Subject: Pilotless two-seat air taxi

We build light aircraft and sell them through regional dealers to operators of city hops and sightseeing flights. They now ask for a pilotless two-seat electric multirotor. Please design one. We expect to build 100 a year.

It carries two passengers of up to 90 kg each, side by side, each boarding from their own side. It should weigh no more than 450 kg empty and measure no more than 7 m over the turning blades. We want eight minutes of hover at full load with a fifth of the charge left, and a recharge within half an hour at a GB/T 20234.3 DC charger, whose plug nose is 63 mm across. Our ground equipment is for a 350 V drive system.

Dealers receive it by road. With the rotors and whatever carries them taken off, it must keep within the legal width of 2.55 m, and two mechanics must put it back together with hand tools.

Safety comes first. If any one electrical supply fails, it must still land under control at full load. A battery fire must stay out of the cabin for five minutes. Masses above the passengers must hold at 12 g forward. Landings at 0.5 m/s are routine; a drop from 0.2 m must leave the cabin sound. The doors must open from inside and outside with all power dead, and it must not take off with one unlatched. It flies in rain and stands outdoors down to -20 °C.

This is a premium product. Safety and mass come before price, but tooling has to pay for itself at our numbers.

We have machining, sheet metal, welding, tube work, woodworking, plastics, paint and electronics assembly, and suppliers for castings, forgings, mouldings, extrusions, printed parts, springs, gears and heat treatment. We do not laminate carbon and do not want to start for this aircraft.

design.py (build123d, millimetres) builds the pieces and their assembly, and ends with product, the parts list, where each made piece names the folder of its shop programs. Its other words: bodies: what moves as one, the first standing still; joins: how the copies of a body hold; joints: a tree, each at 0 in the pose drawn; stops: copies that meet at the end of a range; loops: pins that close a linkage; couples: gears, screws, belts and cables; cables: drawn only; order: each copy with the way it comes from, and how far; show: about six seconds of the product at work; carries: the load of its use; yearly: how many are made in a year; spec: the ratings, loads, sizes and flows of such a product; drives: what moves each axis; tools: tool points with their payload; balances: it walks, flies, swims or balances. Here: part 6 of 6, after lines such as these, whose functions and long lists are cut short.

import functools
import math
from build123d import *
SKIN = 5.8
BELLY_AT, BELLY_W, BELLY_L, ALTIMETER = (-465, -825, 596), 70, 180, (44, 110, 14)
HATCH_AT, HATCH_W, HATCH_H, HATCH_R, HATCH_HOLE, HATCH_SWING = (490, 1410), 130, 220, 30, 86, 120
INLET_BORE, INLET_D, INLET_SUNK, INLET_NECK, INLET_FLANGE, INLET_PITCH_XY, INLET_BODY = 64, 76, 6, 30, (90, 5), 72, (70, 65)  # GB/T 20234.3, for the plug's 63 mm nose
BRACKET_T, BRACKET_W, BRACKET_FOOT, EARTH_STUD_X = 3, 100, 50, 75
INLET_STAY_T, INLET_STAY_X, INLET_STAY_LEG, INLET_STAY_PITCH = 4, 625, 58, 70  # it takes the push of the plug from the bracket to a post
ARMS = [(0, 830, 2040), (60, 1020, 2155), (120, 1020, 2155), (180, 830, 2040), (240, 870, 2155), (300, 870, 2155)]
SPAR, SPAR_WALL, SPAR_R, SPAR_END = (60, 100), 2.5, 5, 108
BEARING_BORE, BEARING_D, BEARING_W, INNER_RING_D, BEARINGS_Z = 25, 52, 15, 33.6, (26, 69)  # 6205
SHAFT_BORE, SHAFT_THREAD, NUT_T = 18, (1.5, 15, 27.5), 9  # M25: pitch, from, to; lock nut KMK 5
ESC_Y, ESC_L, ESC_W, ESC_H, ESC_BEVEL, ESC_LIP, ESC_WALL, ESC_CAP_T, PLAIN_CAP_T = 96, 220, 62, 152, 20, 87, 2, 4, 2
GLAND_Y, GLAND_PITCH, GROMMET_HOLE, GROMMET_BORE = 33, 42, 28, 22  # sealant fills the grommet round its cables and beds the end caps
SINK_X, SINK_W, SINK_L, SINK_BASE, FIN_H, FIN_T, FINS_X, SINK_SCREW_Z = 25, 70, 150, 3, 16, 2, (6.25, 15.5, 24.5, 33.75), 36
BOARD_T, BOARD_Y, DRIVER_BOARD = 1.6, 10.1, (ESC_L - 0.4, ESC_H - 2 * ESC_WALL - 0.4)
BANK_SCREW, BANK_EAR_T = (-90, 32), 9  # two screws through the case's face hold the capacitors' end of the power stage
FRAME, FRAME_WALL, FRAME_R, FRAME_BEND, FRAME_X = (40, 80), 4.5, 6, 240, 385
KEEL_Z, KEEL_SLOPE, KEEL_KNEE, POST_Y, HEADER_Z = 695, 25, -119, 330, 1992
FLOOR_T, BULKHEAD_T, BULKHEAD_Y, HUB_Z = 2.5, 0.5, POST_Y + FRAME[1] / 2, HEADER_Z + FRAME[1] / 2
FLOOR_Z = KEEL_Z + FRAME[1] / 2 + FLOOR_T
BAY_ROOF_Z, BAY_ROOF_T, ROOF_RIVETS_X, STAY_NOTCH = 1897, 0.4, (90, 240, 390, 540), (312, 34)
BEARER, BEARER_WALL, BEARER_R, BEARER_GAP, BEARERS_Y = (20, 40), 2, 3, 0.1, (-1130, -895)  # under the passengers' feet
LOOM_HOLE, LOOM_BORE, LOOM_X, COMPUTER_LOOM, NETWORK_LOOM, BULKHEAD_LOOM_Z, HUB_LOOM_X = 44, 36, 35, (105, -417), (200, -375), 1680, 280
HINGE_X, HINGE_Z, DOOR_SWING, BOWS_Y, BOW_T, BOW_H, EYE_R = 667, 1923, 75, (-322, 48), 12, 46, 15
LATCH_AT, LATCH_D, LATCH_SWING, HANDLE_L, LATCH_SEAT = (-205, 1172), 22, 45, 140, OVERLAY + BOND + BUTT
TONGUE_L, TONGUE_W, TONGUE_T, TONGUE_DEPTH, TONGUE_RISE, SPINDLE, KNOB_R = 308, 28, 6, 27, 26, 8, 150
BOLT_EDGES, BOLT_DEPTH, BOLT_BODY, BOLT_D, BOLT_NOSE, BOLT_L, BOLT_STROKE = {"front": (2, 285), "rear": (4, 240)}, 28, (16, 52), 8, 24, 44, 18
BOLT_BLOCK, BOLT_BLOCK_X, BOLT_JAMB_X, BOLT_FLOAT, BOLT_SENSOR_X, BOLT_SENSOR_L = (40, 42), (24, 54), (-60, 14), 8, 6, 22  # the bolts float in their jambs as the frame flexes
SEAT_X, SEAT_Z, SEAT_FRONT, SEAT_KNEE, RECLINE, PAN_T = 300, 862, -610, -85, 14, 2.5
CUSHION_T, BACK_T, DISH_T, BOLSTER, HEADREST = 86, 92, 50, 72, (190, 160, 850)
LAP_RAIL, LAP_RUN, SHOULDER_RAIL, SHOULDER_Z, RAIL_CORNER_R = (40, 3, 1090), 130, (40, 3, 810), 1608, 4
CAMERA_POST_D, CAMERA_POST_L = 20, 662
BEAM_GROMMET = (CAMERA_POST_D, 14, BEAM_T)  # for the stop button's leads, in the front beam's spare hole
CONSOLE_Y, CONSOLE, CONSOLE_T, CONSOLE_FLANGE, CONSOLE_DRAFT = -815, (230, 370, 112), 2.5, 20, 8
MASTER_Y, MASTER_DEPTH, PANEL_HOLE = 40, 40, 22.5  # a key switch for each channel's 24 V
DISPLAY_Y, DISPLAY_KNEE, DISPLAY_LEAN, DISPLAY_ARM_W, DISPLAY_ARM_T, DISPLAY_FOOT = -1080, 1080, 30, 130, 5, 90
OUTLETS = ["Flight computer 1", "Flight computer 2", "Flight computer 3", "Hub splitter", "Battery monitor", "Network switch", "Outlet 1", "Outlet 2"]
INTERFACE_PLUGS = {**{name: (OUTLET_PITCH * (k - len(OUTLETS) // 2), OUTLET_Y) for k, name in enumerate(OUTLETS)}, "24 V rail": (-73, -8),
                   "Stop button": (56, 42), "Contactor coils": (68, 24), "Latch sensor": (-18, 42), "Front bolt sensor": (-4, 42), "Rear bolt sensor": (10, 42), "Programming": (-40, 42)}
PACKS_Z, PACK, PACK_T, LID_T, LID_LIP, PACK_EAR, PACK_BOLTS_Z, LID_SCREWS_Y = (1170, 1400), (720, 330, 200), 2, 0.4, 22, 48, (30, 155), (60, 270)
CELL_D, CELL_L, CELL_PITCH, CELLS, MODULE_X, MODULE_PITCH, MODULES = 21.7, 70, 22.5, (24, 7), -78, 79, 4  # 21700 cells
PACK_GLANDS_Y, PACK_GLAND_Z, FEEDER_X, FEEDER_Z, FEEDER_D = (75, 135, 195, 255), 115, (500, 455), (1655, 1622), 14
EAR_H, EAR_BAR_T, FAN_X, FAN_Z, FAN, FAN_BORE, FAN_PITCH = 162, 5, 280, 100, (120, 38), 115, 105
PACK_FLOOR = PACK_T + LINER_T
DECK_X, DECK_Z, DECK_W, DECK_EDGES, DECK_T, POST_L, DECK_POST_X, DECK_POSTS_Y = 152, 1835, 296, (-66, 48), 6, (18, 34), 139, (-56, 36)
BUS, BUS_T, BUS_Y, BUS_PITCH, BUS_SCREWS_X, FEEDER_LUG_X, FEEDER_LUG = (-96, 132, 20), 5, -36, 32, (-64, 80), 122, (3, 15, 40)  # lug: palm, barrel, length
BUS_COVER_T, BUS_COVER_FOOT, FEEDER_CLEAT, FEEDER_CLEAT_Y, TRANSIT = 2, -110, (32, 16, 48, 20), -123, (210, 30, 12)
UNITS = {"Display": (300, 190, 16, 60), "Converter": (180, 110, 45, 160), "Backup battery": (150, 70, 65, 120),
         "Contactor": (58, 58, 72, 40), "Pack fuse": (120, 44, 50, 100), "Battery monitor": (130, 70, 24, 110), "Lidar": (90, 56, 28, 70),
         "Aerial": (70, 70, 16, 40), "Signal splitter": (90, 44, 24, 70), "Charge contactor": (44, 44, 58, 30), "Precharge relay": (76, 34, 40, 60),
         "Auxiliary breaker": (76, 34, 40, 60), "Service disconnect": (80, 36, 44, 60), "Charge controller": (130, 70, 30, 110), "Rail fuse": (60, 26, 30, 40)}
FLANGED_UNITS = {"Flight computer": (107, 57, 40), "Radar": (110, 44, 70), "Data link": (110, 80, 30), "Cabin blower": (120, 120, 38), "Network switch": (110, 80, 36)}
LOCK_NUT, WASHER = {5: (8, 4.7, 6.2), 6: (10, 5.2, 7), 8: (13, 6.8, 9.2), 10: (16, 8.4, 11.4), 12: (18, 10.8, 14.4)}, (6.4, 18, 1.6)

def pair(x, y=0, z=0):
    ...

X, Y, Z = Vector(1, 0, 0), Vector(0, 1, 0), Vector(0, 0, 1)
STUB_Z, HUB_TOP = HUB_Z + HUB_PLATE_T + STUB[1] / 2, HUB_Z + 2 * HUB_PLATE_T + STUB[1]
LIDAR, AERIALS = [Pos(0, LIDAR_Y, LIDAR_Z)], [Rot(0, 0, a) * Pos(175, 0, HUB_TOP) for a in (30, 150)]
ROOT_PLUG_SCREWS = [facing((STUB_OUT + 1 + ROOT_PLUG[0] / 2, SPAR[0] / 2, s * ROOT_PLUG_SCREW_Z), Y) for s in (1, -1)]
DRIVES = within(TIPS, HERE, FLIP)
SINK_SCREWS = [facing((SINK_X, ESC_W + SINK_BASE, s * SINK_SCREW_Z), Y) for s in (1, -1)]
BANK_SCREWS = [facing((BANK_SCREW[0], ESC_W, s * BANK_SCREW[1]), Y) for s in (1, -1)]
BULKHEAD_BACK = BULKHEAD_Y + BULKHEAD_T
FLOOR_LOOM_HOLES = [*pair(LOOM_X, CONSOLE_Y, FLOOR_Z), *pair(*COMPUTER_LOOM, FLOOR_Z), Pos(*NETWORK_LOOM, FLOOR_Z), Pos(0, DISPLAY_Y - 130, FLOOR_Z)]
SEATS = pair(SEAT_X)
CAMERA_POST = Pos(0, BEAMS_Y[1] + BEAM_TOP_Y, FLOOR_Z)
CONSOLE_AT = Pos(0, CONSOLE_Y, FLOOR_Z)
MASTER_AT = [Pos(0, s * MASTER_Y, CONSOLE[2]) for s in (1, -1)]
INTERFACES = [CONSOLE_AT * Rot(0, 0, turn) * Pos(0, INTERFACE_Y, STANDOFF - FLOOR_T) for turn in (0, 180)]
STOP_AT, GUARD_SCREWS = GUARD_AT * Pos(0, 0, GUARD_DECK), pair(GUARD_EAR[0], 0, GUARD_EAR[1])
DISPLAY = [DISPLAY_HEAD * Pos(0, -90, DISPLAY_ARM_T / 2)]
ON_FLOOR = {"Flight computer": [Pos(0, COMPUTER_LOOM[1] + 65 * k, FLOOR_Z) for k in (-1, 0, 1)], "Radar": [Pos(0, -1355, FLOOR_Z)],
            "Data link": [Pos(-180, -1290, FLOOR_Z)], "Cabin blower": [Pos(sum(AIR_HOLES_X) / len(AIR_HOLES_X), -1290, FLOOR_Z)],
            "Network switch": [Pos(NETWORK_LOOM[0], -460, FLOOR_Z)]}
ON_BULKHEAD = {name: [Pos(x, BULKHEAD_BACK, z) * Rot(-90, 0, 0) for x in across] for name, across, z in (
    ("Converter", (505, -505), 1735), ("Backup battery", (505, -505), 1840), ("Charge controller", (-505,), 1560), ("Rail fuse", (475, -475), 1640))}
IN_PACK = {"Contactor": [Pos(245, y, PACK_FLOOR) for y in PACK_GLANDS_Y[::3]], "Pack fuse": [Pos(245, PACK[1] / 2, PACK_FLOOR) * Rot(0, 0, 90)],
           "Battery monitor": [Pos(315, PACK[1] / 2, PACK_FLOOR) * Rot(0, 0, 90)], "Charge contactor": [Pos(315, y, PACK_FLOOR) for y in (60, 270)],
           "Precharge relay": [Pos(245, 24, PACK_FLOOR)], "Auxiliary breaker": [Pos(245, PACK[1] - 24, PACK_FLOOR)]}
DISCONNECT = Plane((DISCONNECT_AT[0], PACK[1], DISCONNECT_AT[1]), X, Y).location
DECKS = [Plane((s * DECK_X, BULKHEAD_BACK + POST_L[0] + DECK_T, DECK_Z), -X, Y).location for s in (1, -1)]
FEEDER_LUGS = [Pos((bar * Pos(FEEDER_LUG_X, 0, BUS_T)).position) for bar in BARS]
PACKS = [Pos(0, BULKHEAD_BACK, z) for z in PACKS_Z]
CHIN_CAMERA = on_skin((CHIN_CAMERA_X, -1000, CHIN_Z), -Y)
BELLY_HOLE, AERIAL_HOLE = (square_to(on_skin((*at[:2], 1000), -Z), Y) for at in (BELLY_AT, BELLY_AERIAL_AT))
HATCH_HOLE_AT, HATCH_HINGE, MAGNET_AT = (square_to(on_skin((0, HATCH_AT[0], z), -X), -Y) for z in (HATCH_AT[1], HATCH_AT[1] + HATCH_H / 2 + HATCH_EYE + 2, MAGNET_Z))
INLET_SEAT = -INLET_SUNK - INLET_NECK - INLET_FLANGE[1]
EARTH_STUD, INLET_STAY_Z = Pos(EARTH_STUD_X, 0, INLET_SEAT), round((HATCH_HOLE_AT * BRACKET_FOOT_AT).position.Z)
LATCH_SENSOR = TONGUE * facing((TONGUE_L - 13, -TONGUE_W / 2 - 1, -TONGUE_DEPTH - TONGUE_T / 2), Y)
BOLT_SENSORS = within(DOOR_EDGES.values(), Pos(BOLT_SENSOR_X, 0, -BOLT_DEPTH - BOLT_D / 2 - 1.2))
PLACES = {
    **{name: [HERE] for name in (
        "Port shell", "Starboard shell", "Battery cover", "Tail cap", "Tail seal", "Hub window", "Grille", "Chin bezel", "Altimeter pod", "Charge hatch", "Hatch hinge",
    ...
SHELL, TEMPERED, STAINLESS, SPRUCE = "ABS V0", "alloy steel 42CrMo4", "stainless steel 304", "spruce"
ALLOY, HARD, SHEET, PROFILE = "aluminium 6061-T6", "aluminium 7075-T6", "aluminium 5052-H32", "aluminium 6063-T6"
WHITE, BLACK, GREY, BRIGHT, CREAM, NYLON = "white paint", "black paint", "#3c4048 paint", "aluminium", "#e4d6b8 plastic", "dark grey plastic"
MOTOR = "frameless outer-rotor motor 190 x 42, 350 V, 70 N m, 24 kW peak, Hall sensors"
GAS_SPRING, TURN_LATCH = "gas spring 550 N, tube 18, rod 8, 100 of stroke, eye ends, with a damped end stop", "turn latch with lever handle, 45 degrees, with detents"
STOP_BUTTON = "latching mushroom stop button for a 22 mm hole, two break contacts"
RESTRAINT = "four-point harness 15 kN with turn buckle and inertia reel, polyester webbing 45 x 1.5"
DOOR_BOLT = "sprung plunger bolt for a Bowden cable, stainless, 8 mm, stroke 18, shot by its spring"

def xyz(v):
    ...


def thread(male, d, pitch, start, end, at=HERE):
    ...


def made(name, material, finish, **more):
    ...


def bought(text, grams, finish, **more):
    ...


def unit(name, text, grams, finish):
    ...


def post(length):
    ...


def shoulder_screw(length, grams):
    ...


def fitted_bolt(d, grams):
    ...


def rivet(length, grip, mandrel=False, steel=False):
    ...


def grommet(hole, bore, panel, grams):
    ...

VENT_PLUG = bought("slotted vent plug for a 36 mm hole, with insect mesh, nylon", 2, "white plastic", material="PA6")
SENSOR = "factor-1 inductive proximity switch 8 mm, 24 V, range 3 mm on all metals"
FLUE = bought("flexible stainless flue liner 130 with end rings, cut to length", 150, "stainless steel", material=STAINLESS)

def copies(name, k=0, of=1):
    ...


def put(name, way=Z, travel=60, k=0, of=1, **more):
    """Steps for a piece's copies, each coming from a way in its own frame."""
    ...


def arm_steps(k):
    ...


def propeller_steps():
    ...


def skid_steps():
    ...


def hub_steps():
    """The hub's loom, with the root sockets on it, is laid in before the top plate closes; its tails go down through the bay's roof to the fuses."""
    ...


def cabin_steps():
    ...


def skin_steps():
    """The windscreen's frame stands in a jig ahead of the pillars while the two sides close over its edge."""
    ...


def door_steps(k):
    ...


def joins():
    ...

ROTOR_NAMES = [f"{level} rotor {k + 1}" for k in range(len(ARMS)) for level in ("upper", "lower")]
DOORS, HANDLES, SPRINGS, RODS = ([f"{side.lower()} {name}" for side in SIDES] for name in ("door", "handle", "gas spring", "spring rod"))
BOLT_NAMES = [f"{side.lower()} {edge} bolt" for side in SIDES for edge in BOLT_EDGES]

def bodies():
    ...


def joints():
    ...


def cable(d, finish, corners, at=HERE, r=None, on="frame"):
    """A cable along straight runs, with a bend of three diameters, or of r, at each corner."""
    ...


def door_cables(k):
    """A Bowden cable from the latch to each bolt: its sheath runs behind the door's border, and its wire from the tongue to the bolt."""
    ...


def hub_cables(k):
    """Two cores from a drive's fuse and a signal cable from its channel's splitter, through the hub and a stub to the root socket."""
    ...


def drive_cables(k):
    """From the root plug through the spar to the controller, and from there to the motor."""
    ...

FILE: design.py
def pack_cables(k):
    """The two feeders to the deck, the leads to the charging inlet, its controller and the converter, and the wiring inside the pack."""
    s, z, floor = (-1) ** k, PACKS_Z[k] + PACK_GLAND_Z, PACKS_Z[k] + PACK_FLOOR
    plus, aux, charge, minus = (BULKHEAD_BACK + y for y in PACK_GLANDS_Y)
    x, level, over, wall = FEEDER_X[k], FEEDER_Z[k], BULKHEAD_LOOM_Z + 42 - 20 * k, BULKHEAD_BACK + 25
    main, small, fuse, monitor, relay, breaker = ([(PACKS[k] * at).position for at in places] for places in (
        IN_PACK[name] for name in ("Contactor", "Charge contactor", "Pack fuse", "Battery monitor", "Precharge relay", "Auxiliary breaker")))
    bay, module, converter, charger = main[0].X, MODULE_X + CELLS[0] * CELL_PITCH / 2, ON_BULKHEAD["Converter"][k].position, ON_BULKHEAD["Charge controller"][0].position
    heavy = []
    for y, lug in zip((plus, minus), FEEDER_LUGS):
        end = (DECKS[k] * lug * Pos(0, -FEEDER_LUG[2], FEEDER_LUG[1] / 2)).position
        heavy.append((FEEDER_D, [(bay, y, floor + UNITS["Contactor"][2] - 4), (bay, y, z), (x, y, z), (x, y, level), (end.X, end.Y, level), end]))
    for j, at in zip((-1, 1), small):
        y, (near, pin) = charge + 3.6 * j, ((HATCH_HOLE_AT * Pos(-10 * j, 10 * s, INLET_SEAT - INLET_BODY[1] - off)).position for off in (40 + 25 * k, 0))
        heavy.append((7, [at + Z * UNITS["Charge contactor"][2], (at.X, at.Y, z - 30), (at.X, y, z - 30), (PACK[0] / 2 - 17, y, z), (x, y, z), (x, y, over), (near.X, y, over), near, pin]))
    heavy += [(12, [(module, aux, floor + 40), (bay - 22, aux, floor + 40)]), (12, [(module, minus, floor + 40), (bay - 29, minus, floor + 40)]),
              (12, [(bay, aux - 30, floor + 25), (bay, plus + 25, floor + 25)]),
              *((7, [a + Vector(29, 0, 40), b + Vector(-20, 0, 40)]) for a, b in zip(main, small)), (4, [relay[0] + Vector(0, 17, 30), main[0] + Vector(0, -29, 30)]),
              (4, [fuse[0] + Vector(-22, 50, 20), fuse[0] + Vector(-36, 50, 20), breaker[0] + Vector(-34, -17, 20)]), (4, [main[1] + Vector(0, 29, 30), breaker[0] + Vector(0, -17, 30)]),
              (8, [breaker[0] + Vector(-25, 0, 40), (bay - 25, breaker[0].Y, z + 3), (bay - 25, aux, z + 3), (x - 2, aux, z + 3), (x - 2, aux, converter.Z + 25),
                   *[(converter.X, aux, converter.Z + 25)] * k, (converter.X if k else x - 2, BULKHEAD_BACK + UNITS["Converter"][2], converter.Z + 25)])]
    modules, pole = [at.position for at in PLACES["Cell module"][k * MODULES:][:MODULES]], Vector(0, 0, CELLS[1] * CELL_PITCH - 6)
    terminal, plug = lambda j, end: modules[j] + pole + X * end * (CELLS[0] - 1) * CELL_PITCH / 2, (PACKS[k] * DISCONNECT).position
    for a, b in ((terminal(1, -1), terminal(0, -1)), (terminal(2, -1), terminal(3, -1))):  # flat braids put the modules in series, with the service disconnect in the middle
        heavy.append((5, [a, a + Z * 24, b + Z * 24, b]))
    for a, off in ((terminal(0, 1), -4), (terminal(2, 1), 4)):
        heavy.append((5, [a, (a.X, a.Y, plug.Z), (plug.X + off, a.Y, plug.Z), plug + X * off]))
    lid = lambda j, up=88: [monitor[0] + Vector(-25 + 5 * j, 0, h) for h in (UNITS["Battery monitor"][2], up)]
    coils = zip(("Contactor",) * 2 + ("Charge contactor",) * 2 + ("Precharge relay", "Auxiliary breaker"), main + small + relay + breaker)
    light = [[*lid(j), at + Z * 88, at + Z * UNITS[name][2]] for j, (name, at) in enumerate(coils)]
    light += [[*lid(6 + j), (module + 25, at.Y, floor + 88), (module - 2, at.Y + CELL_L / 2, floor + 88)] for j, at in enumerate(modules)]  # cell taps and thermistors
    light.append([(PACKS[k] * Pos(*p)).position for p in ((bay + 43, 230, 14), (bay + 43, PACK[1] - 25, 14), (bay + 43, PACK[1] - 25, FAN_Z), (bay + 43, PACK[1], FAN_Z))])
    rail_fuse = ON_BULKHEAD["Rail fuse"][k].position + Vector(0, UNITS["Rail fuse"][2] / 2, UNITS["Rail fuse"][1] / 2)
    port, pilot = charger + Vector(25 + 20 * k, UNITS["Charge controller"][2], 0), z + 5.2
    return [*(cable(d, "orange rubber", corners) for d, corners in heavy), *(cable(3, "black rubber", corners) for corners in light),
            cable(5, "black rubber", [(monitor[0].X - 15, charge, floor + UNITS["Battery monitor"][2]), (monitor[0].X - 15, charge, pilot), (x - 6, charge, pilot), (x - 6, charge, over - 6),
                                      (port.X, charge - 80, over - 6), (port.X, charge - 80, port.Z), port]),
            cable(6, "black rubber", [(converter.X, wall, converter.Z + 55), (converter.X, wall, ON_BULKHEAD["Backup battery"][k].position.Z - 35)]),
            cable(6, "black rubber", [(rail_fuse.X, rail_fuse.Y, converter.Z - UNITS["Converter"][1] / 2), rail_fuse])]


def inlet_cables():
    """The pilot, CAN, auxiliary and thermistor cores from the inlet to the charge controller, and the earth lead to its stud."""
    back = lambda x, y, off: (HATCH_HOLE_AT * Pos(x, y, INLET_SEAT - INLET_BODY[1] - off)).position
    charger = ON_BULKHEAD["Charge controller"][0].position + Vector(0, UNITS["Charge controller"][2] / 2, -UNITS["Charge controller"][1] / 2)
    stud = [(HATCH_HOLE_AT * EARTH_STUD * Pos(0, 0, -off)).position for off in (INLET_BODY[1] + 30, BRACKET_T + LOCK_NUT[6][2])]
    return [cable(8, "black rubber", [back(18, 22, 0), back(18, 22, 40), charger - Z * 40, charger]), cable(7, "#9acd32 rubber", [back(20, -18, 0), back(20, -18, 30), *stud])]


def loom_cable(k, user, plug, column, row):
    """From its plug on the interface board of channel k down through the floor, at its place in the bundle, and on to its user. The supply goes by way of the master switch."""
    s, u, v = (-1) ** k, 6 * (column - 1.5), 6 * (row - 1.5)
    x, under, low, wall, behind_wall = s * (LOOM_X + u), FLOOR_Z - BEARER[1] - 25 + abs(v), FLOOR_Z + 20, BULKHEAD_Y - 26, BULKHEAD_BACK + 22
    side = lambda p: (s * p.X, p.Y, p.Z)
    nose, bay = (s * (6 + u / 3), FLOOR_LOOM_HOLES[-1].position.Y + u), (s * (3 + 6 * (column % 2)), BULKHEAD_LOOM_Z + 5 * (column - 1))
    forward, aft = [(*nose, under), (*nose, low)], [(x, KEEL_KNEE, under), (x, wall, 935)]
    between_beams = [(s * COMPUTER_LOOM[0], COMPUTER_LOOM[1] + u, z) for z in (under, low)]
    through = [*aft, (bay[0], wall, bay[1]), (bay[0], behind_wall, bay[1])]
    front, rear = ((at * Pos(0, 0, 4 - BOLT_SENSOR_L)).position - Z * 4 for at in BOLT_SENSORS)
    latch, switch = (LATCH_SENSOR * Pos(0, 0, -30)).position, ON_FLOOR["Network switch"][0].position + Vector(6 * s, FLANGED_UNITS["Network switch"][1] / 2, 30)
    over_keel, belly, fuse = [(x, -150, under), (s * 250, 40, 780), (s * 480, 70, 900)], Vector(BELLY_AT), ON_BULKHEAD["Rail fuse"][k].position
    aux, gland, beside, monitor = BULKHEAD_BACK + PACK_GLANDS_Y[1] + 5.2 * (column - 1.5), PACKS_Z[k] + PACK_GLAND_Z - 3.5, FEEDER_X[k] + 8, PACK[0] / 2 - 26
    route = {"switch": [(x, -560, under - 9), *((switch.X, NETWORK_LOOM[1] + 11, z) for z in (under - 9, switch.Z)), switch],
             "altimeter": [belly + Vector(*p) for p in ((160, 0, 46), (50, 0, 46), (20, 0, 84), (0, 0, 70), (0, 0, ALTIMETER[2]))],
             "display": [forward[0], (*nose, DISPLAY_KNEE), (DISPLAY[0] * Pos(DISPLAY_ARM_W / 2 + 20, 0, 0)).position],
             "radar": [*forward, (0, -1333, low)], "blower": [*forward, (133, -1270, low)],
             "front bolt": [*forward, (s * 330, nose[1], low), (s * 400, -1262, low), (s * 515, -1262, low), side(front - Vector(12, 0, 160)), side(front)],
             "rear bolt": [*over_keel, side(rear - Z * 60), side(rear)],
             "latch": [*over_keel, side(latch + Vector(-4, 0, -60)), side(latch)],
             "computer": [*between_beams, (s * 63, ON_FLOOR["Flight computer"][column % 3].position.Y, low)],
             "stop": [between_beams[0], (*between_beams[0][:2], low + 50), STOP_AT.position + Vector(3 * s, 0, low + 50 - STOP_AT.position.Z), STOP_AT.position + Vector(3 * s, 0, -40)],
             "supply": [*through, (s * 400, behind_wall, bay[1]), (s * 425, behind_wall, fuse.Z), (fuse.X - s * UNITS["Rail fuse"][0] / 2, behind_wall, fuse.Z)],
             "pack": [*through, *((across, aux - 35, bay[1] + 12 * k) for across in (bay[0], beside)), (beside, aux, bay[1] + 12 * k), (beside, aux, gland), (monitor, aux, gland), (monitor, aux, PACKS_Z[k] + PACK_FLOOR + UNITS["Battery monitor"][2])],
             "splitter": [*aft, (x, wall - 20, SHOULDER_Z), *((s * HUB_LOOM_X, wall - 20, z) for z in (BAY_ROOF_Z, HUB_Z - 12)), (s * HUB_LOOM_X, 185, HUB_Z - 12), (s * 95, 185, HUB_Z - 12)]}[user]
    start, over = ((INTERFACES[k] * Pos(*INTERFACE_PLUGS[plug], BOARD_T + up)).position for up in (3, 36 + v))
    leads = []
    if user == "supply":
        board, rail = ((CONSOLE_AT * MASTER_AT[k] * Pos(s * off, 0, -MASTER_DEPTH)).position for off in (-5, 5))
        leads = [cable(5, "black rubber", [start, over, (board.X, board.Y, over.Z), board])]
        start, over = rail, Vector(rail.X, rail.Y, over.Z)
    return [*leads, cable(5, "black rubber", [start, over, (x, CONSOLE_Y + v, over.Z), (x, CONSOLE_Y + v, under), *route])]


def channel_cables(k):
    """The 24 V and CAN loom of one channel, and the lead from its splitter to its aerial."""
    s, roof = (-1) ** k, HUB_Z - 12
    users = zip(("switch", *(("display", "radar"), ("altimeter", "blower"))[k]), OUTLETS[5:])
    bundle = [[*users, ("front bolt", "Front bolt sensor")], [*(("computer", plug) for plug in OUTLETS[:3]), ("stop", "Stop button")],
              [None, ("latch", "Latch sensor"), ("rear bolt", "Rear bolt sensor"), ("splitter", "Hub splitter")],
              [("supply", "24 V rail"), ("pack", "Battery monitor"), ("pack", "Contactor coils")]]
    return [*(lead for row, line in enumerate(bundle) for column, user in enumerate(line) if user for lead in loom_cable(k, *user, column, row)),
            cable(4, "black rubber", [(s * 95, 165, roof), (s * 300, 165, roof), (s * 300, 165, HUB_TOP + 8), (s * 181, 105, HUB_TOP + 8)])]

def network_cables():
    """An Ethernet lead from the switch to each computer, camera, the lidar, the data link and the display; and the data link's aerial lead."""
    switch, (width, depth, _) = ON_FLOOR["Network switch"][0].position, FLANGED_UNITS["Network switch"]
    low, under, nose, roof, wall = FLOOR_Z + 20, FLOOR_Z - BEARER[1] - 40, FLOOR_LOOM_HOLES[-1].position.Y, HUB_Z - 28, BULKHEAD_Y - 56
    chin, post, lidar, aerial = (CHIN_CAMERA * Pos(0, 0, -32)).position, CAMERA_POST.position, LIDAR[0].position + Vector(UNITS["Lidar"][0] / 2, 0, 14), (AERIAL_HOLE * Pos(0, 0, -2 * SKIN)).position
    camera = lambda s: [(s * chin.X, -1250, under), (s * chin.X, chin.Y + 30, chin.Z + 22), (s * chin.X, chin.Y, chin.Z)]
    routes = [camera(-1), [(-5, nose - 3, under), (-5, nose - 3, low), (-125, -1270, low)], camera(1),
              [(3, nose - 9, under), (3, nose - 9, DISPLAY_KNEE), (DISPLAY[0] * Pos(-DISPLAY_ARM_W / 2 - 20, 0, 0)).position],
              [(10, -130, under), (10, -130, 900), (10, post.Y + 12, 1000), (10, post.Y + 12, post.Z + CAMERA_POST_L)],
              [(60, KEEL_KNEE, under), (60, wall + 30, 935), (60, wall, SHOULDER_Z), *((HUB_LOOM_X + 10, wall, z) for z in (BAY_ROOF_Z - 10, roof)), (210, -200, roof), (78, -420, roof), (78, lidar.Y, lidar.Z), lidar]]
    out = []
    for j, route in enumerate(routes):
        x, y, z = switch.X + 8 * (j % 3 - 1), NETWORK_LOOM[1] + 7 * (j // 3 - 1), FLOOR_Z + 10 + 8 * (j // 3)
        out.append([(x, switch.Y + depth / 2, z), (x, y, z), (x, y, under), *route])
    for j, at in enumerate(ON_FLOOR["Flight computer"]):
        y, z = switch.Y + 20 * (j - 1), FLOOR_Z + 30
        out.append([(switch.X - width / 2, y, z), (switch.X - width / 2 - 15, y, z), (75, at.position.Y + 15, z), (FLANGED_UNITS["Flight computer"][0] / 2, at.position.Y + 15, z)])
    under = FLOOR_Z - BEARER[1] - 8
    return [*(cable(5, "#3b6fb0 rubber", corners) for corners in out),
            cable(3, "black rubber", [(-125, -1255, low), (-13, nose, low), (-13, nose, under), (-300, -200, under), (-330, -130, 775), (-425, -130, 775), (-425, -130, 700), aerial])]


TURNS = 3600
product = {
    "name": "Two-seat coaxial multirotor air taxi",
    "yearly": 100,
    "balances": True,
    "pieces": {
        "Port shell": made("Port shell", SHELL, WHITE),
        "Starboard shell": made("Starboard shell", SHELL, WHITE),
        "Battery cover": made("Battery cover", SHELL, WHITE),
        "Tail cap": made("Tail cap", SHELL, WHITE),
        "Tail seal": bought("EPDM sponge seal strip", 35, "black rubber", material="foam"),
        "Hub window": made("Hub window", "acrylic", "black plastic"),
        "Grille": made("Grille", SHELL, WHITE),
        "Chin bezel": made("Chin bezel", SHELL, BLACK),
        "Altimeter pod": made("Altimeter pod", "PA12", BLACK),
        "Charge hatch": made("Charge hatch", "PA12", WHITE),
        "Hatch hinge": made("Hatch hinge", "PA12", WHITE),
        "Lower pack duct": FLUE,
        "Upper pack duct": FLUE,
        "Air duct": made("Air duct", "PA12", NYLON),
        "Floor": made("Floor", HARD, GREY),
        "Bulkhead": made("Bulkhead", STAINLESS, GREY),
        "Bulkhead seal": bought("silicone sponge fire seal", 90, "black rubber", material="foam"),
        "Bay roof": made("Bay roof", STAINLESS, "stainless steel"),
        "Hub top plate": made("Hub top plate", HARD, BRIGHT),
        "Hub base plate": made("Hub base plate", HARD, BRIGHT),
        "Hub cover": made("Hub cover", SHEET, BRIGHT),
        "Hub cover post": post(POST_L[1]),
        "Hub cover nut": {"bought": "ISO7040 M5"},
        "Hub cover screw": {"bought": "ISO7380 M5x10"},
        "Bus cover": made("Bus cover", "PA12", NYLON),
        "Display arm": made("Display arm", SHEET, BLACK),
        "Port hub cap": made("Port hub cap", SHELL, WHITE),
        "Port hub collar": made("Port hub collar", SHELL, WHITE),
        "Port lower cleat": made("Port lower cleat", "PA12", NYLON),
        "Port upper cleat": made("Port upper cleat", "PA12", NYLON),
        "Port belly cleat": made("Port belly cleat", "PA12", NYLON),
        "Port tail cleat": made("Port tail cleat", "PA12", NYLON),
        "Port cover socket": made("Port cover socket", "PA12", NYLON),
        "Port seam seal": bought("EPDM sponge seal strip", 35, "black rubber", material="foam"),
        "Port blister": made("Port blister", "PA12", WHITE),
        "Port sill cleat": made("Port sill cleat", "PA12", NYLON),
        "Port door frame": made("Port door frame", SHELL, BLACK),
        "Port door pane": made("Port door pane", "acrylic", "clear"),
        "Port armrest": made("Port armrest", SHELL, WHITE),
        "Port door seal": bought("EPDM sponge door seal", 180, "black rubber", material="foam"),
        "Port striker": made("Port striker", "PA12", NYLON),
        "Port rail pad": made("Port rail pad", "PA12", NYLON),
        "Port front jamb": made("Port front jamb", "PA12", NYLON),
        "Port front bolt eye": made("Port front bolt eye", "PA12", NYLON),
        "Port rear jamb": made("Port rear jamb", "PA12", NYLON),
        "Port rear bolt eye": made("Port rear bolt eye", "PA12", NYLON),
        "Port cable stop": made("Port cable stop", "PA12", NYLON),
        "Starboard hub cap": made("Starboard hub cap", SHELL, WHITE),
        "Starboard hub collar": made("Starboard hub collar", SHELL, WHITE),
        "Starboard lower cleat": made("Starboard lower cleat", "PA12", NYLON),
        "Starboard upper cleat": made("Starboard upper cleat", "PA12", NYLON),
        "Starboard belly cleat": made("Starboard belly cleat", "PA12", NYLON),
        "Starboard tail cleat": made("Starboard tail cleat", "PA12", NYLON),
        "Starboard cover socket": made("Starboard cover socket", "PA12", NYLON),
        "Starboard seam seal": bought("EPDM sponge seal strip", 35, "black rubber", material="foam"),
        "Starboard blister": made("Starboard blister", "PA12", WHITE),
        "Starboard sill cleat": made("Starboard sill cleat", "PA12", NYLON),
        "Starboard door frame": made("Starboard door frame", SHELL, BLACK),
        "Starboard door pane": made("Starboard door pane", "acrylic", "clear"),
        "Starboard armrest": made("Starboard armrest", SHELL, WHITE),
        "Starboard door seal": bought("EPDM sponge door seal", 180, "black rubber", material="foam"),
        "Starboard striker": made("Starboard striker", "PA12", NYLON),
        "Starboard rail pad": made("Starboard rail pad", "PA12", NYLON),
        "Starboard front jamb": made("Starboard front jamb", "PA12", NYLON),
        "Starboard front bolt eye": made("Starboard front bolt eye", "PA12", NYLON),
        "Starboard rear jamb": made("Starboard rear jamb", "PA12", NYLON),
        "Starboard rear bolt eye": made("Starboard rear bolt eye", "PA12", NYLON),
        "Starboard cable stop": made("Starboard cable stop", "PA12", NYLON),
        "Windscreen": made("Windscreen", "acrylic", "clear"),
        "Windscreen frame": made("Windscreen frame", SHELL, BLACK),
        "Altimeter": bought("radar altimeter 24 V 3 W", 110, "black plastic"),
        "Belly aerial": bought("5G blade aerial", 30, "white plastic"),
        "Hatch ring": bought("EPDM sponge ring 68 x 86 x 7", 3, "black rubber", material="foam"),
        "Hatch pin": {"bought": "ISO2338 3x60"},
        "Cover magnet": {"bought": "MAGNET 12x3"},
        "Hatch magnet": {"bought": "MAGNET 12x3"},
        "Charge inlet": bought("DC charging inlet GB/T 20234.3, 750 V 200 A, with earth, pilot, CAN and auxiliary contacts and thermistors", 700, "black plastic"),
        "Inlet bracket": made("Inlet bracket", SHEET, BRIGHT),
        "Inlet screw": {"bought": "ISO7380 M5x16"},
        "Inlet nut": {"bought": "ISO7040 M5"},
        "Bracket screw": {"bought": "ISO7380 M5x16"},
        "Bracket nut": {"bought": "ISO7040 M5"},
        "Earth screw": {"bought": "ISO7380 M6x16"},
        "Earth nut": {"bought": "ISO7040 M6"},
        "Inlet stay": made("Inlet stay", SHEET, BRIGHT),
        "Stay rivet": rivet(14, INLET_STAY_T + FRAME_WALL),
        "Stay rivet mandrel": rivet(14, INLET_STAY_T + FRAME_WALL, True),
        "Landing camera": bought("bullet camera 20 mm, Ethernet with power, 2 W", 40, "black plastic"),
        "Cleat screw": {"bought": "TAPPING 4.2x19"},
        "Cover screw": {"bought": "ISO7380 M5x12"},
        "Cover insert": {"bought": "INSERT M5x10"},
        "Cover grip": bought("round recessed pull for a 50 mm hole, nylon", 14, "white plastic", material="PA6"),
        "Bay vent": VENT_PLUG,
        "Cabin vent": VENT_PLUG,
        "Duct seal": bought("silicone sponge ring 115 x 136 x 6", 5, "black rubber", material="foam"),
        "Sill screw": {"bought": "ISO4762 M5x25"},
        "Front leaf": made("Front leaf", HARD, BRIGHT),
        "Rear leaf": made("Rear leaf", HARD, BRIGHT),
        "Leaf screw": {"bought": "ISO7380 M5x20"},
        "Door stile": made("Door stile", HARD, BLACK),
        "Door rail": made("Door rail", ALLOY, BLACK),
        "Stile screw": {"bought": "ISO7380 M5x16"},
        "Hinge pin": shoulder_screw(10, 11),
        "Horn pin": shoulder_screw(10, 11),
        "Spring pin": shoulder_screw(16, 14),
        "Spring spacer": bought("aluminium round spacer M8 x 6, plain, outside 14", 1.6, BRIGHT, material=ALLOY),
        "Gas spring tube": bought(GAS_SPRING, 190, BLACK),
        "Gas spring rod": bought(GAS_SPRING, 90, "chrome"),
        "Latch barrel": bought(TURN_LATCH, 60, "chrome", threads=[thread(True, LATCH_D, 1.5, 0, 0.2 - TONGUE_DEPTH)]),
        "Latch handle": bought(TURN_LATCH, 140, BLACK, threads=[thread(False, 5, 0.8, -TONGUE_DEPTH - TONGUE_T, 14 - TONGUE_DEPTH - TONGUE_T)]),
        "Latch nut": bought("thin panel nut M22x1.5, hexagon 27, 3 thick, brass", 6, "brass", threads=[thread(False, LATCH_D, 1.5, 0, 3)]),
        "Latch tongue": made("Latch tongue", HARD, BRIGHT),
        "Tongue screw": {"bought": "ISO7380 M5x12"},
        "Latch sensor": bought(SENSOR, 12, "stainless steel"),
        "Latch keeper": made("Latch keeper", HARD, BRIGHT),
        "Keeper screw": {"bought": "ISO4762 M6x20"},
        "Inside knob": bought("ball knob DIN 319 C25, M6, black", 11, "black plastic", threads=[thread(False, 6, 1, 0, 12)]),
        "Knob screw": {"bought": "ISO7380 M6x16"},
        "Door bolt body": bought(DOOR_BOLT, 45, "nickel"),
        "Door bolt": bought(DOOR_BOLT, 20, "stainless steel"),
        "Bolt sensor": bought(f"short {SENSOR}", 8, "stainless steel"),
        "Armrest screw": {"bought": "ISO7380 M6x25"},
        "Armrest washer": bought("large or penny washer ISO7093 M6, 18 x 1.6, zinc steel", 2.8, "zinc steel", material="mild steel"),
        "Armrest nut": {"bought": "ISO7040 M6"},
        "Cabin frame": made("Cabin frame", ALLOY, BRIGHT),
        "Port pillar": made("Port pillar", TEMPERED, GREY),
        "Starboard pillar": made("Starboard pillar", TEMPERED, GREY),
        "Pillar bush": made("Pillar bush", TEMPERED, "zinc steel"),
        "Pillar sleeve": made("Pillar sleeve", ALLOY, BRIGHT),
        "Pillar bolt": fitted_bolt(12, 143),
        "Pillar washer": {"bought": "ISO7089 M12"},
        "Pillar nut": {"bought": "ISO7040 M12"},
        "Front bow": made("Front bow", HARD, BRIGHT),
        "Rear bow": made("Rear bow", HARD, BRIGHT),
        "Bow screw": {"bought": "ISO4762 M6x100"},
        "Hub sleeve": made("Hub sleeve", ALLOY, BRIGHT),
        "Lug sleeve": made("Lug sleeve", ALLOY, BRIGHT),
        "Bow sleeve": made("Bow sleeve", ALLOY, BRIGHT),
        "Frame sleeve": made("Frame sleeve", ALLOY, BRIGHT),
        "Floor rivet": rivet(12, FLOOR_T + FRAME_WALL, steel=True),
        "Floor rivet mandrel": rivet(12, FLOOR_T + FRAME_WALL, True, True),
        "Floor bearer": made("Floor bearer", ALLOY, BRIGHT),
        "Bearer rivet": rivet(10, FLOOR_T + BEARER_WALL),
        "Bearer rivet mandrel": rivet(10, FLOOR_T + BEARER_WALL, True),
        "Roof rivet": rivet(6, BAY_ROOF_T + BULKHEAD_T, steel=True),
        "Roof rivet mandrel": rivet(6, BAY_ROOF_T + BULKHEAD_T, True, True),
        "Floor grommet": grommet(LOOM_HOLE, LOOM_BORE, FLOOR_T, 7),
        "Bulkhead grommet": bought(f"fire-stop grommet {LOOM_HOLE} x {LOOM_BORE}, intumescent rubber", 12, "black rubber", material="rubber", flexible=True),
        "Floor nut": {"bought": "CLINCH M5"},
        "Floor unit nut": {"bought": "CLINCH M4"},
        "Sill nut": {"bought": "ISO7040 M5"},
        "Front arch": made("Front arch", TEMPERED, GREY),
        "Front elbow": made("Front elbow", ALLOY, GREY),
        "Front port sleeve": made("Front port sleeve", ALLOY, BRIGHT),
        "Front starboard sleeve": made("Front starboard sleeve", ALLOY, BRIGHT),
        "Front leg screw": {"bought": "ISO7380 M6x25"},
        "Front strut": made("Front strut", ALLOY, BLACK),
        "Front skid lug": made("Front skid lug", HARD, BRIGHT),
        "Front strut bolt": {"bought": "ISO4762 M12x140"},
        "Rear arch": made("Rear arch", TEMPERED, GREY),
        "Rear elbow": made("Rear elbow", ALLOY, GREY),
        "Rear port sleeve": made("Rear port sleeve", ALLOY, BRIGHT),
        "Rear starboard sleeve": made("Rear starboard sleeve", ALLOY, BRIGHT),
        "Rear leg screw": {"bought": "ISO7380 M6x25"},
        "Rear strut": made("Rear strut", ALLOY, BLACK),
        "Rear skid lug": made("Rear skid lug", HARD, BRIGHT),
        "Rear strut bolt": {"bought": "ISO4762 M12x200"},
        "Runner": made("Runner", ALLOY, GREY),
        "Runner sleeve": made("Runner sleeve", ALLOY, GREY),
        "Runner screw": {"bought": "ISO7380 M6x25"},
        "Saddle": made("Saddle", ALLOY, BLACK),
        "Saddle cap": made("Saddle cap", ALLOY, BLACK),
        "Saddle screw": {"bought": "ISO4762 M8x25"},
        "Lug bolt": {"bought": "ISO4762 M10x70"},
        "Stub": made("Stub", ALLOY, BRIGHT),
        "Stub insert": made("Stub insert", ALLOY, BRIGHT),
        "Root socket": bought("blind-mate socket, keyed, two contacts 500 V 80 A and four for signals", 30, "black plastic"),
        "Stub bolt": fitted_bolt(12, 143),
        "Stub washer": {"bought": "ISO7089 M12"},
        "Stub nut": {"bought": "ISO7040 M12"},
        "Stub sleeve": made("Stub sleeve", ALLOY, BRIGHT),
        "Root sleeve": made("Root sleeve", ALLOY, BRIGHT),
        "Plate tie": made("Plate tie", ALLOY, BRIGHT),
        "Hub stay": made("Hub stay", HARD, BRIGHT),
        "Hub stay bolt": {"bought": "ISO4762 M8x110"},
        "Hub stay nut": {"bought": "ISO7040 M8"},
        "Hub screw": {"bought": "ISO4762 M6x16"},
        "Hub bolt": {"bought": "ISO4762 M10x100"},
        "Hub nut": {"bought": "ISO7040 M10"},
        "Bus deck": made("Bus deck", "phenolic laminate", "brown plastic"),
        "Bus bar": made("Bus bar", "copper", "orange paint"),
        "Bar screw": {"bought": "ISO7380 M4x10"},
        "Drive fuse": bought("two-pole terminal with fuse 80 A 500 V DC, with tabs for bus bars", 60, "black plastic"),
        "Fuse screw": {"bought": "ISO7380 M5x8"},
        "Terminal screw": {"bought": "ISO4762 M6x12"},
        "Terminal nut": {"bought": "CLINCH M6"},
        "Feeder lug": bought("crimp lug 50 mm2 for M6, tinned copper", 22, "nickel"),
        "Feeder cleat": bought("cable cleat for 14 mm with spacer foot, glass-filled polyamide", 18, "black plastic", threads=[thread(False, 4, 0.7, 0, 11, at) for at in pair(FEEDER_CLEAT[3] / 2)]),
        "Feeder cleat screw": {"bought": "ISO7380 M4x10"},
        "Cable transit": bought("fire-stop cable transit for twelve cores of 6.5 mm, intumescent rubber", 80, "black rubber", material="rubber"),
        "Short post": post(POST_L[0]),
        "Long post": post(POST_L[1]),
        "Deck screw": {"bought": "ISO7380 M5x12"},
        "Deck nut": {"bought": "ISO7040 M5"},
        "Lidar": unit("Lidar", "flat solid-state lidar, 120 x 20 degrees, Ethernet with power, 10 W", 320, "black plastic"),
        "Lidar bracket": made("Lidar bracket", SHEET, BRIGHT),
        "Lidar screw": {"bought": "ISO7380 M4x10"},
        "Lidar foot screw": {"bought": "ISO7380 M4x8"},
        "Signal splitter": unit("Signal splitter", "CAN star coupler 24 V, each of its seven ports isolated and fused", 140, "black plastic"),
        "Aerial": unit("Aerial", "satellite receiver with aerial 24 V 1 W", 90, "white plastic"),
        "Hub unit screw": {"bought": "ISO7380 M4x12"},
        "Aerial screw": {"bought": "ISO7380 M4x12"},
        "Side spar": made("Side spar", ALLOY, BRIGHT),
        "Side fairing": made("Side fairing", SHELL, WHITE),
        "Rear spar": made("Rear spar", ALLOY, BRIGHT),
        "Rear fairing": made("Rear fairing", SHELL, WHITE),
        "Front spar": made("Front spar", ALLOY, BRIGHT),
        "Front fairing": made("Front fairing", SHELL, WHITE),
        "Root cover": made("Root cover", SHELL, BLACK),
        "Root rib": made("Root rib", SHELL, "black plastic"),
        "Tip rib": made("Tip rib", SHELL, "black plastic"),
        "Root bolt": fitted_bolt(10, 67),
        "Root washer": bought("plain washer ISO 7091 M10, 11 x 20 x 2, zinc steel", 3.4, "zinc steel", material="mild steel"),
        "Root nut": {"bought": "ISO7040 M10"},
        "Spar collar": made("Spar collar", HARD, BRIGHT),
        "Root plug": bought("blind-mate plug, keyed, floating, two contacts 500 V 80 A and four for signals", 40, "black plastic", threads=[thread(False, 4, 0.7, -SPAR_WALL, -SPAR_WALL - 10, at) for at in ROOT_PLUG_SCREWS]),
        "Root plug screw": {"bought": "ISO7380 M4x10"},
        "Tip frame": made("Tip frame", HARD, BLACK),
        "Frame peg": {"bought": "ISO4762 M6x16"},
        "Motor plate": made("Motor plate", HARD, BLACK),
        "Plate screw": {"bought": "ISO4762 M6x20"},
        "Port lamp": bought("red position lamp 24 V 6 W", 110, "red plastic"),
        "Starboard lamp": bought("green position lamp 24 V 6 W", 110, "green plastic"),
        "Lamp screw": {"bought": "ISO7380 M4x16"},
        "Spar grommet": grommet(GROMMET_HOLE, GROMMET_BORE, SPAR_WALL, 4),
        "Root seal": bought("EPDM sponge gasket", 16, "black rubber", material="foam"),
        "Spar plug": bought("EPDM sponge plug", 10, "black rubber", material="foam"),
        "Stub shim": made("Stub shim", SHEET, BRIGHT),
        "Cheek shim": made("Cheek shim", SHEET, BRIGHT),
        "Stator carrier": made("Stator carrier", ALLOY, BLACK),
        "Lead bush": bought("silicone cable sleeve 6.7 x 8.8 x 8", 0.3, "black rubber", material="rubber"),
        "Stator": bought(MOTOR, 3300, "copper"),
        "Foot screw": {"bought": "ISO4762 M6x14"},
        "Circlip": bought("bore circlip DIN 472 52 x 2, groove 55 x 2.15", 9, "blackened steel", material="spring steel", flexible=True),
        "Bearing outer ring": {"bought": "BEARING 6205"},
        "Bearing inner ring": {"bought": "BEARING 6205"},
        "Outer spacer": made("Outer spacer", ALLOY, BRIGHT),
        "Inner spacer": made("Inner spacer", ALLOY, BRIGHT),
        "Magnet ring": bought(MOTOR, 2100, BLACK),
        "Ring screw": {"bought": "ISO7380 M4x10"},
        "Rotor cap": made("Rotor cap", ALLOY, BLACK),
        "Rotor shaft": made("Rotor shaft", TEMPERED, "zinc steel", threads=[thread(True, BEARING_BORE, *SHAFT_THREAD)]),
        "Shaft nut": bought("lock nut KMK 5, M25 x 1.5, with locking screw", 40, "blackened steel", threads=[thread(False, BEARING_BORE, SHAFT_THREAD[0], 0, -NUT_T)]),
        "Upper propeller": made("Upper propeller", SPRUCE, "#23242a paint"),
        "Lower propeller": made("Lower propeller", SPRUCE, "#23242a paint"),
        "Clamp plate": made("Clamp plate", HARD, BLACK),
        "Propeller screw": {"bought": "ISO4762 M8x60"},
        "Controller case": made("Controller case", PROFILE, BRIGHT),
        "Gland cap": made("Gland cap", ALLOY, BRIGHT),
        "Plain cap": made("Plain cap", ALLOY, BRIGHT),
        "Cap screw": {"bought": "ISO4762 M4x12"},
        "Phase gland": bought("polyamide cable gland M16 x 1.5 for 4 to 8 mm, IP68", 8, "black plastic", material="PA6", threads=[thread(True, 16, 1.5, 0, -8)]),
        "Grommet": grommet(GROMMET_HOLE, GROMMET_BORE, ESC_WALL, 4),
        "Heat sink": made("Heat sink", PROFILE, BRIGHT),
        "Sink screw": {"bought": "ISO4762 M4x16"},
        "Capacitor screw": {"bought": "ISO7380 M4x10"},
        "Power stage": bought("three-phase power stage 650 V 200 A", 520, "black plastic", threads=[thread(False, 4, 0.7, 0, -13, at * Pos(0, 0, -SINK_BASE - ESC_WALL)) for at in SINK_SCREWS]
                              + [thread(False, 4, 0.7, -ESC_WALL, -ESC_WALL - BANK_EAR_T, at) for at in BANK_SCREWS]),
        "Driver board": made("Driver board", "FR4", "green plastic"),
        "Controller screw": {"bought": "ISO4762 M5x16"},
        "Seat beam": made("Seat beam", SHEET, BRIGHT),
        "Beam grommet": grommet(*BEAM_GROMMET, 2),
        "Beam bolt": {"bought": "ISO4762 M8x100"},
        "Beam nut": {"bought": "ISO7040 M8"},
        "Seat pan": made("Seat pan", SHEET, GREY),
        "Seat bolt": {"bought": "ISO7380 M8x16"},
        "Seat nut": {"bought": "ISO7040 M8"},
        "Seat stay": made("Seat stay", SHEET, BRIGHT),
        "Post bolt": {"bought": "ISO4762 M8x100"},
        "Post nut": {"bought": "ISO7040 M8"},
        "Stay bolt": {"bought": "ISO7380 M8x16"},
        "Stay nut": {"bought": "ISO7040 M8"},
        "Seat cushion": made("Seat cushion", "foam", CREAM),
        "Back cushion": made("Back cushion", "foam", CREAM),
        "Harness": bought(RESTRAINT, 700, CREAM, material="fabric", flexible=True),
        "Lap rail": made("Lap rail", ALLOY, BRIGHT),
        "Lap bolt": {"bought": "ISO4762 M8x100"},
        "Lap nut": {"bought": "ISO7040 M8"},
        "Belt anchor": made("Belt anchor", STAINLESS, "stainless steel"),
        "Belt bolt": {"bought": "ISO4762 M8x55"},
        "Belt nut": {"bought": "ISO7040 M8"},
        "Shoulder rail": made("Shoulder rail", ALLOY, BRIGHT),
        "Shoulder bolt": {"bought": "ISO4762 M8x140"},
        "Shoulder nut": {"bought": "ISO7040 M8"},
        "Belt reel": bought(RESTRAINT, 380, "black plastic"),
        "Reel bolt": {"bought": "ISO4762 M8x55"},
        "Reel nut": {"bought": "ISO7040 M8"},
        "Camera post": made("Camera post", HARD, BLACK),
        "Post screw": {"bought": "ISO4762 M6x16"},
        "Cabin camera": bought("cabin camera, Ethernet with power, 2 W", 130, "black plastic", threads=[thread(True, 6, 1, 0, -10)]),
        "Console": made("Console", SHELL, GREY),
        "Console screw": {"bought": "ISO7380 M5x10"},
        "Master switch": bought("key-operated master switch 24 V 50 A for a 22 mm hole", 60, "black plastic", threads=[thread(True, 22, 1.5, 0, -12)]),
        "Master switch nut": bought("thin panel nut M22x1.5, hexagon 27, 3 thick, brass", 6, "brass", threads=[thread(False, 22, 1.5, 0, 3)]),
        "Stop button": bought(STOP_BUTTON, 45, "yellow plastic", threads=[thread(True, 22, 1.5, 0, -12)]),
        "Stop button head": bought(STOP_BUTTON, 15, "red plastic"),
        "Stop button nut": bought("thin panel nut M22x1.5, hexagon 27, 3 thick, brass", 6, "brass", threads=[thread(False, 22, 1.5, 0, 3)]),
        "Button guard": made("Button guard", "PA12", NYLON),
        "Guard screw": {"bought": "ISO7380 M5x16"},
        "Guard nut": {"bought": "ISO7040 M5"},
        "Interface board": made("Interface board", "FR4", "green plastic"),
        "Board screw": {"bought": "ISO4762 M3x6"},
        "Board standoff": {"bought": "STANDOFF M3x10"},
        "Display": unit("Display", "touch screen 13 inch, Ethernet, 24 V 12 W", 950, "black plastic"),
        "Display screw": {"bought": "ISO7380 M4x12"},
        "Display arm screw": {"bought": "ISO7380 M5x12"},
        "Flight computer": bought("flight computer 24 V 8 W, two isolated CAN ports and Ethernet", 286, BLACK),
        "Radar": bought("radar 24 V 8 W", 320, "black plastic"),
        "Data link": bought("5G data link, Ethernet with power, 10 W", 260, BLACK),
        "Network switch": bought("Ethernet switch, ten gigabit ports with power, two isolated inlets 24 V 8 W", 380, BLACK),
        "Cabin blower": bought("blower 24 V 15 W", 280, "black plastic"),
        "Floor unit screw": {"bought": "ISO7380 M4x10"},
        "Converter": unit("Converter", "converter 350 V to 24 V 600 W", 1100, BRIGHT),
        "Backup battery": unit("Backup battery", "backup battery 24 V 5 Ah", 1000, "black plastic"),
        "Rail fuse": unit("Rail fuse", "covered fuse holder with a blade fuse 15 A 32 V DC", 35, "black plastic"),
        "Charge controller": unit("Charge controller", "charge controller GB/T 27930, 12 to 24 V 2 W, with two isolated CAN ports", 220, "black plastic"),
        "Bulkhead unit screw": {"bought": "ISO7380 M4x10"},
        "Pack tray": made("Pack tray", SHEET, BRIGHT),
        "Pack lid": made("Pack lid", STAINLESS, "stainless steel"),
        "Pack liner": bought("flexible mica sheet 0.8 mm for 1000 C, cut to shape", 900, "#c9b98f plastic"),
        "Fire mat": bought("silica aerogel fire mat 5 mm, cut to shape", 210, "white plastic"),
        "Fire damper": bought("intumescent air transfer grille 270 x 140 x 12", 220, "dark grey plastic"),
        "Service disconnect": unit("Service disconnect", "manual service disconnect 500 V, 200 A and 500 A at peak, with interlock", 230, "orange plastic"),
        "Disconnect screw": {"bought": "ISO7380 M4x10"},
        "Lid screw": {"bought": "ISO7380 M4x8"},
        "Pack bolt": {"bought": "ISO4762 M8x100"},
        "Pack nut": {"bought": "ISO7040 M8"},
        "Pack gland": bought("nickel-plated gland M25 x 1.5 with a split insert for one to three cables, IP68", 55, "nickel", threads=[thread(True, 25, 1.5, 0, -8)]),
        "Gland nut": bought("hex lock nut M25x1.5, 30 across flats, 3.5 high", 8, "nickel", threads=[thread(False, 25, 1.5, 0, 3.5)]),
        "Ear bar": made("Ear bar", ALLOY, BRIGHT),
        "Baffle": bought("silicone foam strip", 25, "black rubber", material="foam"),
        "Pack fan": bought("all-metal high-speed fan 120 mm, 38 deep, 24 V 40 W, 400 m3/h", 480, BLACK),
        "Fan screw": {"bought": "ISO4762 M4x45"},
        "Tray nut": {"bought": "CLINCH M4"},
        "Cell module": bought("module of 168 tabless cells 21700, 5 Ah 60 A, 24s7p, with cell taps and thermistors", 12600, "#3b6fb0 plastic"),
        "Contactor": unit("Contactor", "main contactor 900 V 500 A, coil 24 V 2 W", 430, "black plastic"),
        "Pack fuse": unit("Pack fuse", "traction fuse 500 A 500 V DC", 350, "white plastic"),
        "Battery monitor": unit("Battery monitor", "battery protection and management unit for 96 cells, with thermistor inputs, insulation monitor and coil drivers", 220, "black plastic"),
        "Charge contactor": unit("Charge contactor", "charge contactor 750 V 100 A, coil 24 V 2 W", 190, "black plastic"),
        "Precharge relay": unit("Precharge relay", "precharge relay 450 V 10 A with a 47 ohm resistor, coil 24 V 1 W", 130, "black plastic"),
        "Auxiliary breaker": unit("Auxiliary breaker", "two-pole relay 450 V 10 A with a fuse 6 A 500 V DC, coil 24 V 1 W", 130, "black plastic"),
        "Pack unit screw": {"bought": "ISO7380 M4x10"},
    },
    "bodies": bodies(),
    "joins": joins(),
    "joints": joints(),
    "stops": [{"joint": door, "at": DOOR_SWING, "between": [f"Gas spring rod-{k + 1}", f"Gas spring tube-{k + 1}"]} for k, door in enumerate(DOORS)]
    + [{"joint": "charge hatch", "at": HATCH_SWING, "between": ["Charge hatch-1", "Hatch hinge-1"]}],
    "loops": [{"between": [rod, door], "at": xyz(at.position), "axis": xyz(Y)} for rod, door, at in zip(RODS, DOORS, PLACES["Gas spring rod"])],
    "drives": [{"joint": name, "by": [f"Stator-{k + 1}", f"Magnet ring-{k + 1}"], "rated": 70, "peak": 105, "speed": 2200 * 6} for k, name in enumerate(ROTOR_NAMES)],
    "couples": [{"follows": name, "drive": HANDLES[k // 2], "ratio": BOLT_STROKE / LATCH_SWING, "cable": True} for k, name in enumerate(BOLT_NAMES)],
    # There are two channels, A and B, which share no fuse, plug or bus; either brings the aircraft down.
    # Each has a rail of 350 V, 180 A in hover and 420 A at peak: a pack with a service disconnect in the middle of its string, its fuse, two contactors and a precharge relay,
    #   feeders of 50 mm2, a bus deck and six 80 A fuses, all behind the fire wall. It drives one rotor of every arm, three upper and three lower.
    #   Two cores of 10 mm2 go through a plug at the arm's root to each power stage, and from there three phase leads to the motor.
    # The battery monitor reads the cells' taps and thermistors and works all six coils: it precharges before it closes the rail, when the computers ask over CAN,
    #   and closes the two charge contactors, which keep the inlet dead, when the charge controller has done its handshake with a charger. The inlet's earth ends on a stud of the airframe.
    # Each has a rail of 24 V and 25 A, from a converter, which is fed through the pack's auxiliary breaker and its 6 A fuse, and a backup battery.
    #   Both feed the lead to the console, two cores of 2 mm2, through a 15 A fuse beside the converter; the users take 7 A. With the master switch off
    #   the breaker is open and nothing draws on the pack. The interface board has the channel's CAN bus, and fused outlets for the three flight computers and the network switch,
    #   which have an isolated inlet for each channel, the battery monitor with its fan, and the splitter. A also feeds display and radar, B altimeter and blower.
    # The splitter gives each of its channel's six driver boards, with their Hall sensors and the position lamps, and an aerial, an isolated and fused port: a shorted lead stops one rotor.
    # The three cameras, the lidar and the data link take power and send their data over Ethernet, by way of the network switch; computers and display are on it too, the motors aren't.
    # Each board reads one door's latch sensor and two bolt sensors; the computers don't arm until both doors are latched and bolted. Nothing electric holds a door shut.
    # The computers brake all rotors at touchdown, and on the ground when a latch or the pad's gate opens or the gate's signal is lost, and start them only on the attendant's release.
    # One contact of the stop button lies in the coil supply of each pack, and so the button cuts all drives and the converters. In flight the computers have each board's relay bridge it;
    #   the board still reads the button, and the computers then land.
    "cables": [c for k in range(len(DRIVES)) for c in hub_cables(k) + drive_cables(k)] + [c for k in (0, 1) for c in pack_cables(k) + channel_cables(k) + door_cables(k)] + inlet_cables() + network_cables(),
    "order": [*cabin_steps(), *skin_steps(), *skid_steps(), *hub_steps(), *door_steps(0), *door_steps(1), *put("Windscreen", Z, 400),
              *(step for k in range(len(ARMS)) for step in arm_steps(k)), *propeller_steps()],
    "show": [{"move": dict.fromkeys(HANDLES, LATCH_SWING), "seconds": 0.4}, {"move": dict.fromkeys(DOORS, DOOR_SWING), "seconds": 1.2},
             {"move": dict.fromkeys(DOORS, 0), "seconds": 1.2}, {"move": dict.fromkeys(HANDLES, 0), "seconds": 0.4},
             {"move": {name: TURNS / 10 for name in ROTOR_NAMES}, "seconds": 1, "steady": True}, {"move": {name: TURNS for name in ROTOR_NAMES}, "seconds": 3, "steady": True}],
    "tools": [{"on": seat, "at": xyz(at.position + Vector(0, -350, SEAT_Z + CUSHION_T)), "payload_kg": 90} for seat, at in zip(copies("Seat cushion"), SEATS)],
    "carries": [{"on": [seat], "newtons": 1000} for seat in copies("Seat cushion")],
    "spec": {"grams": 450000, "volts": 350},
}
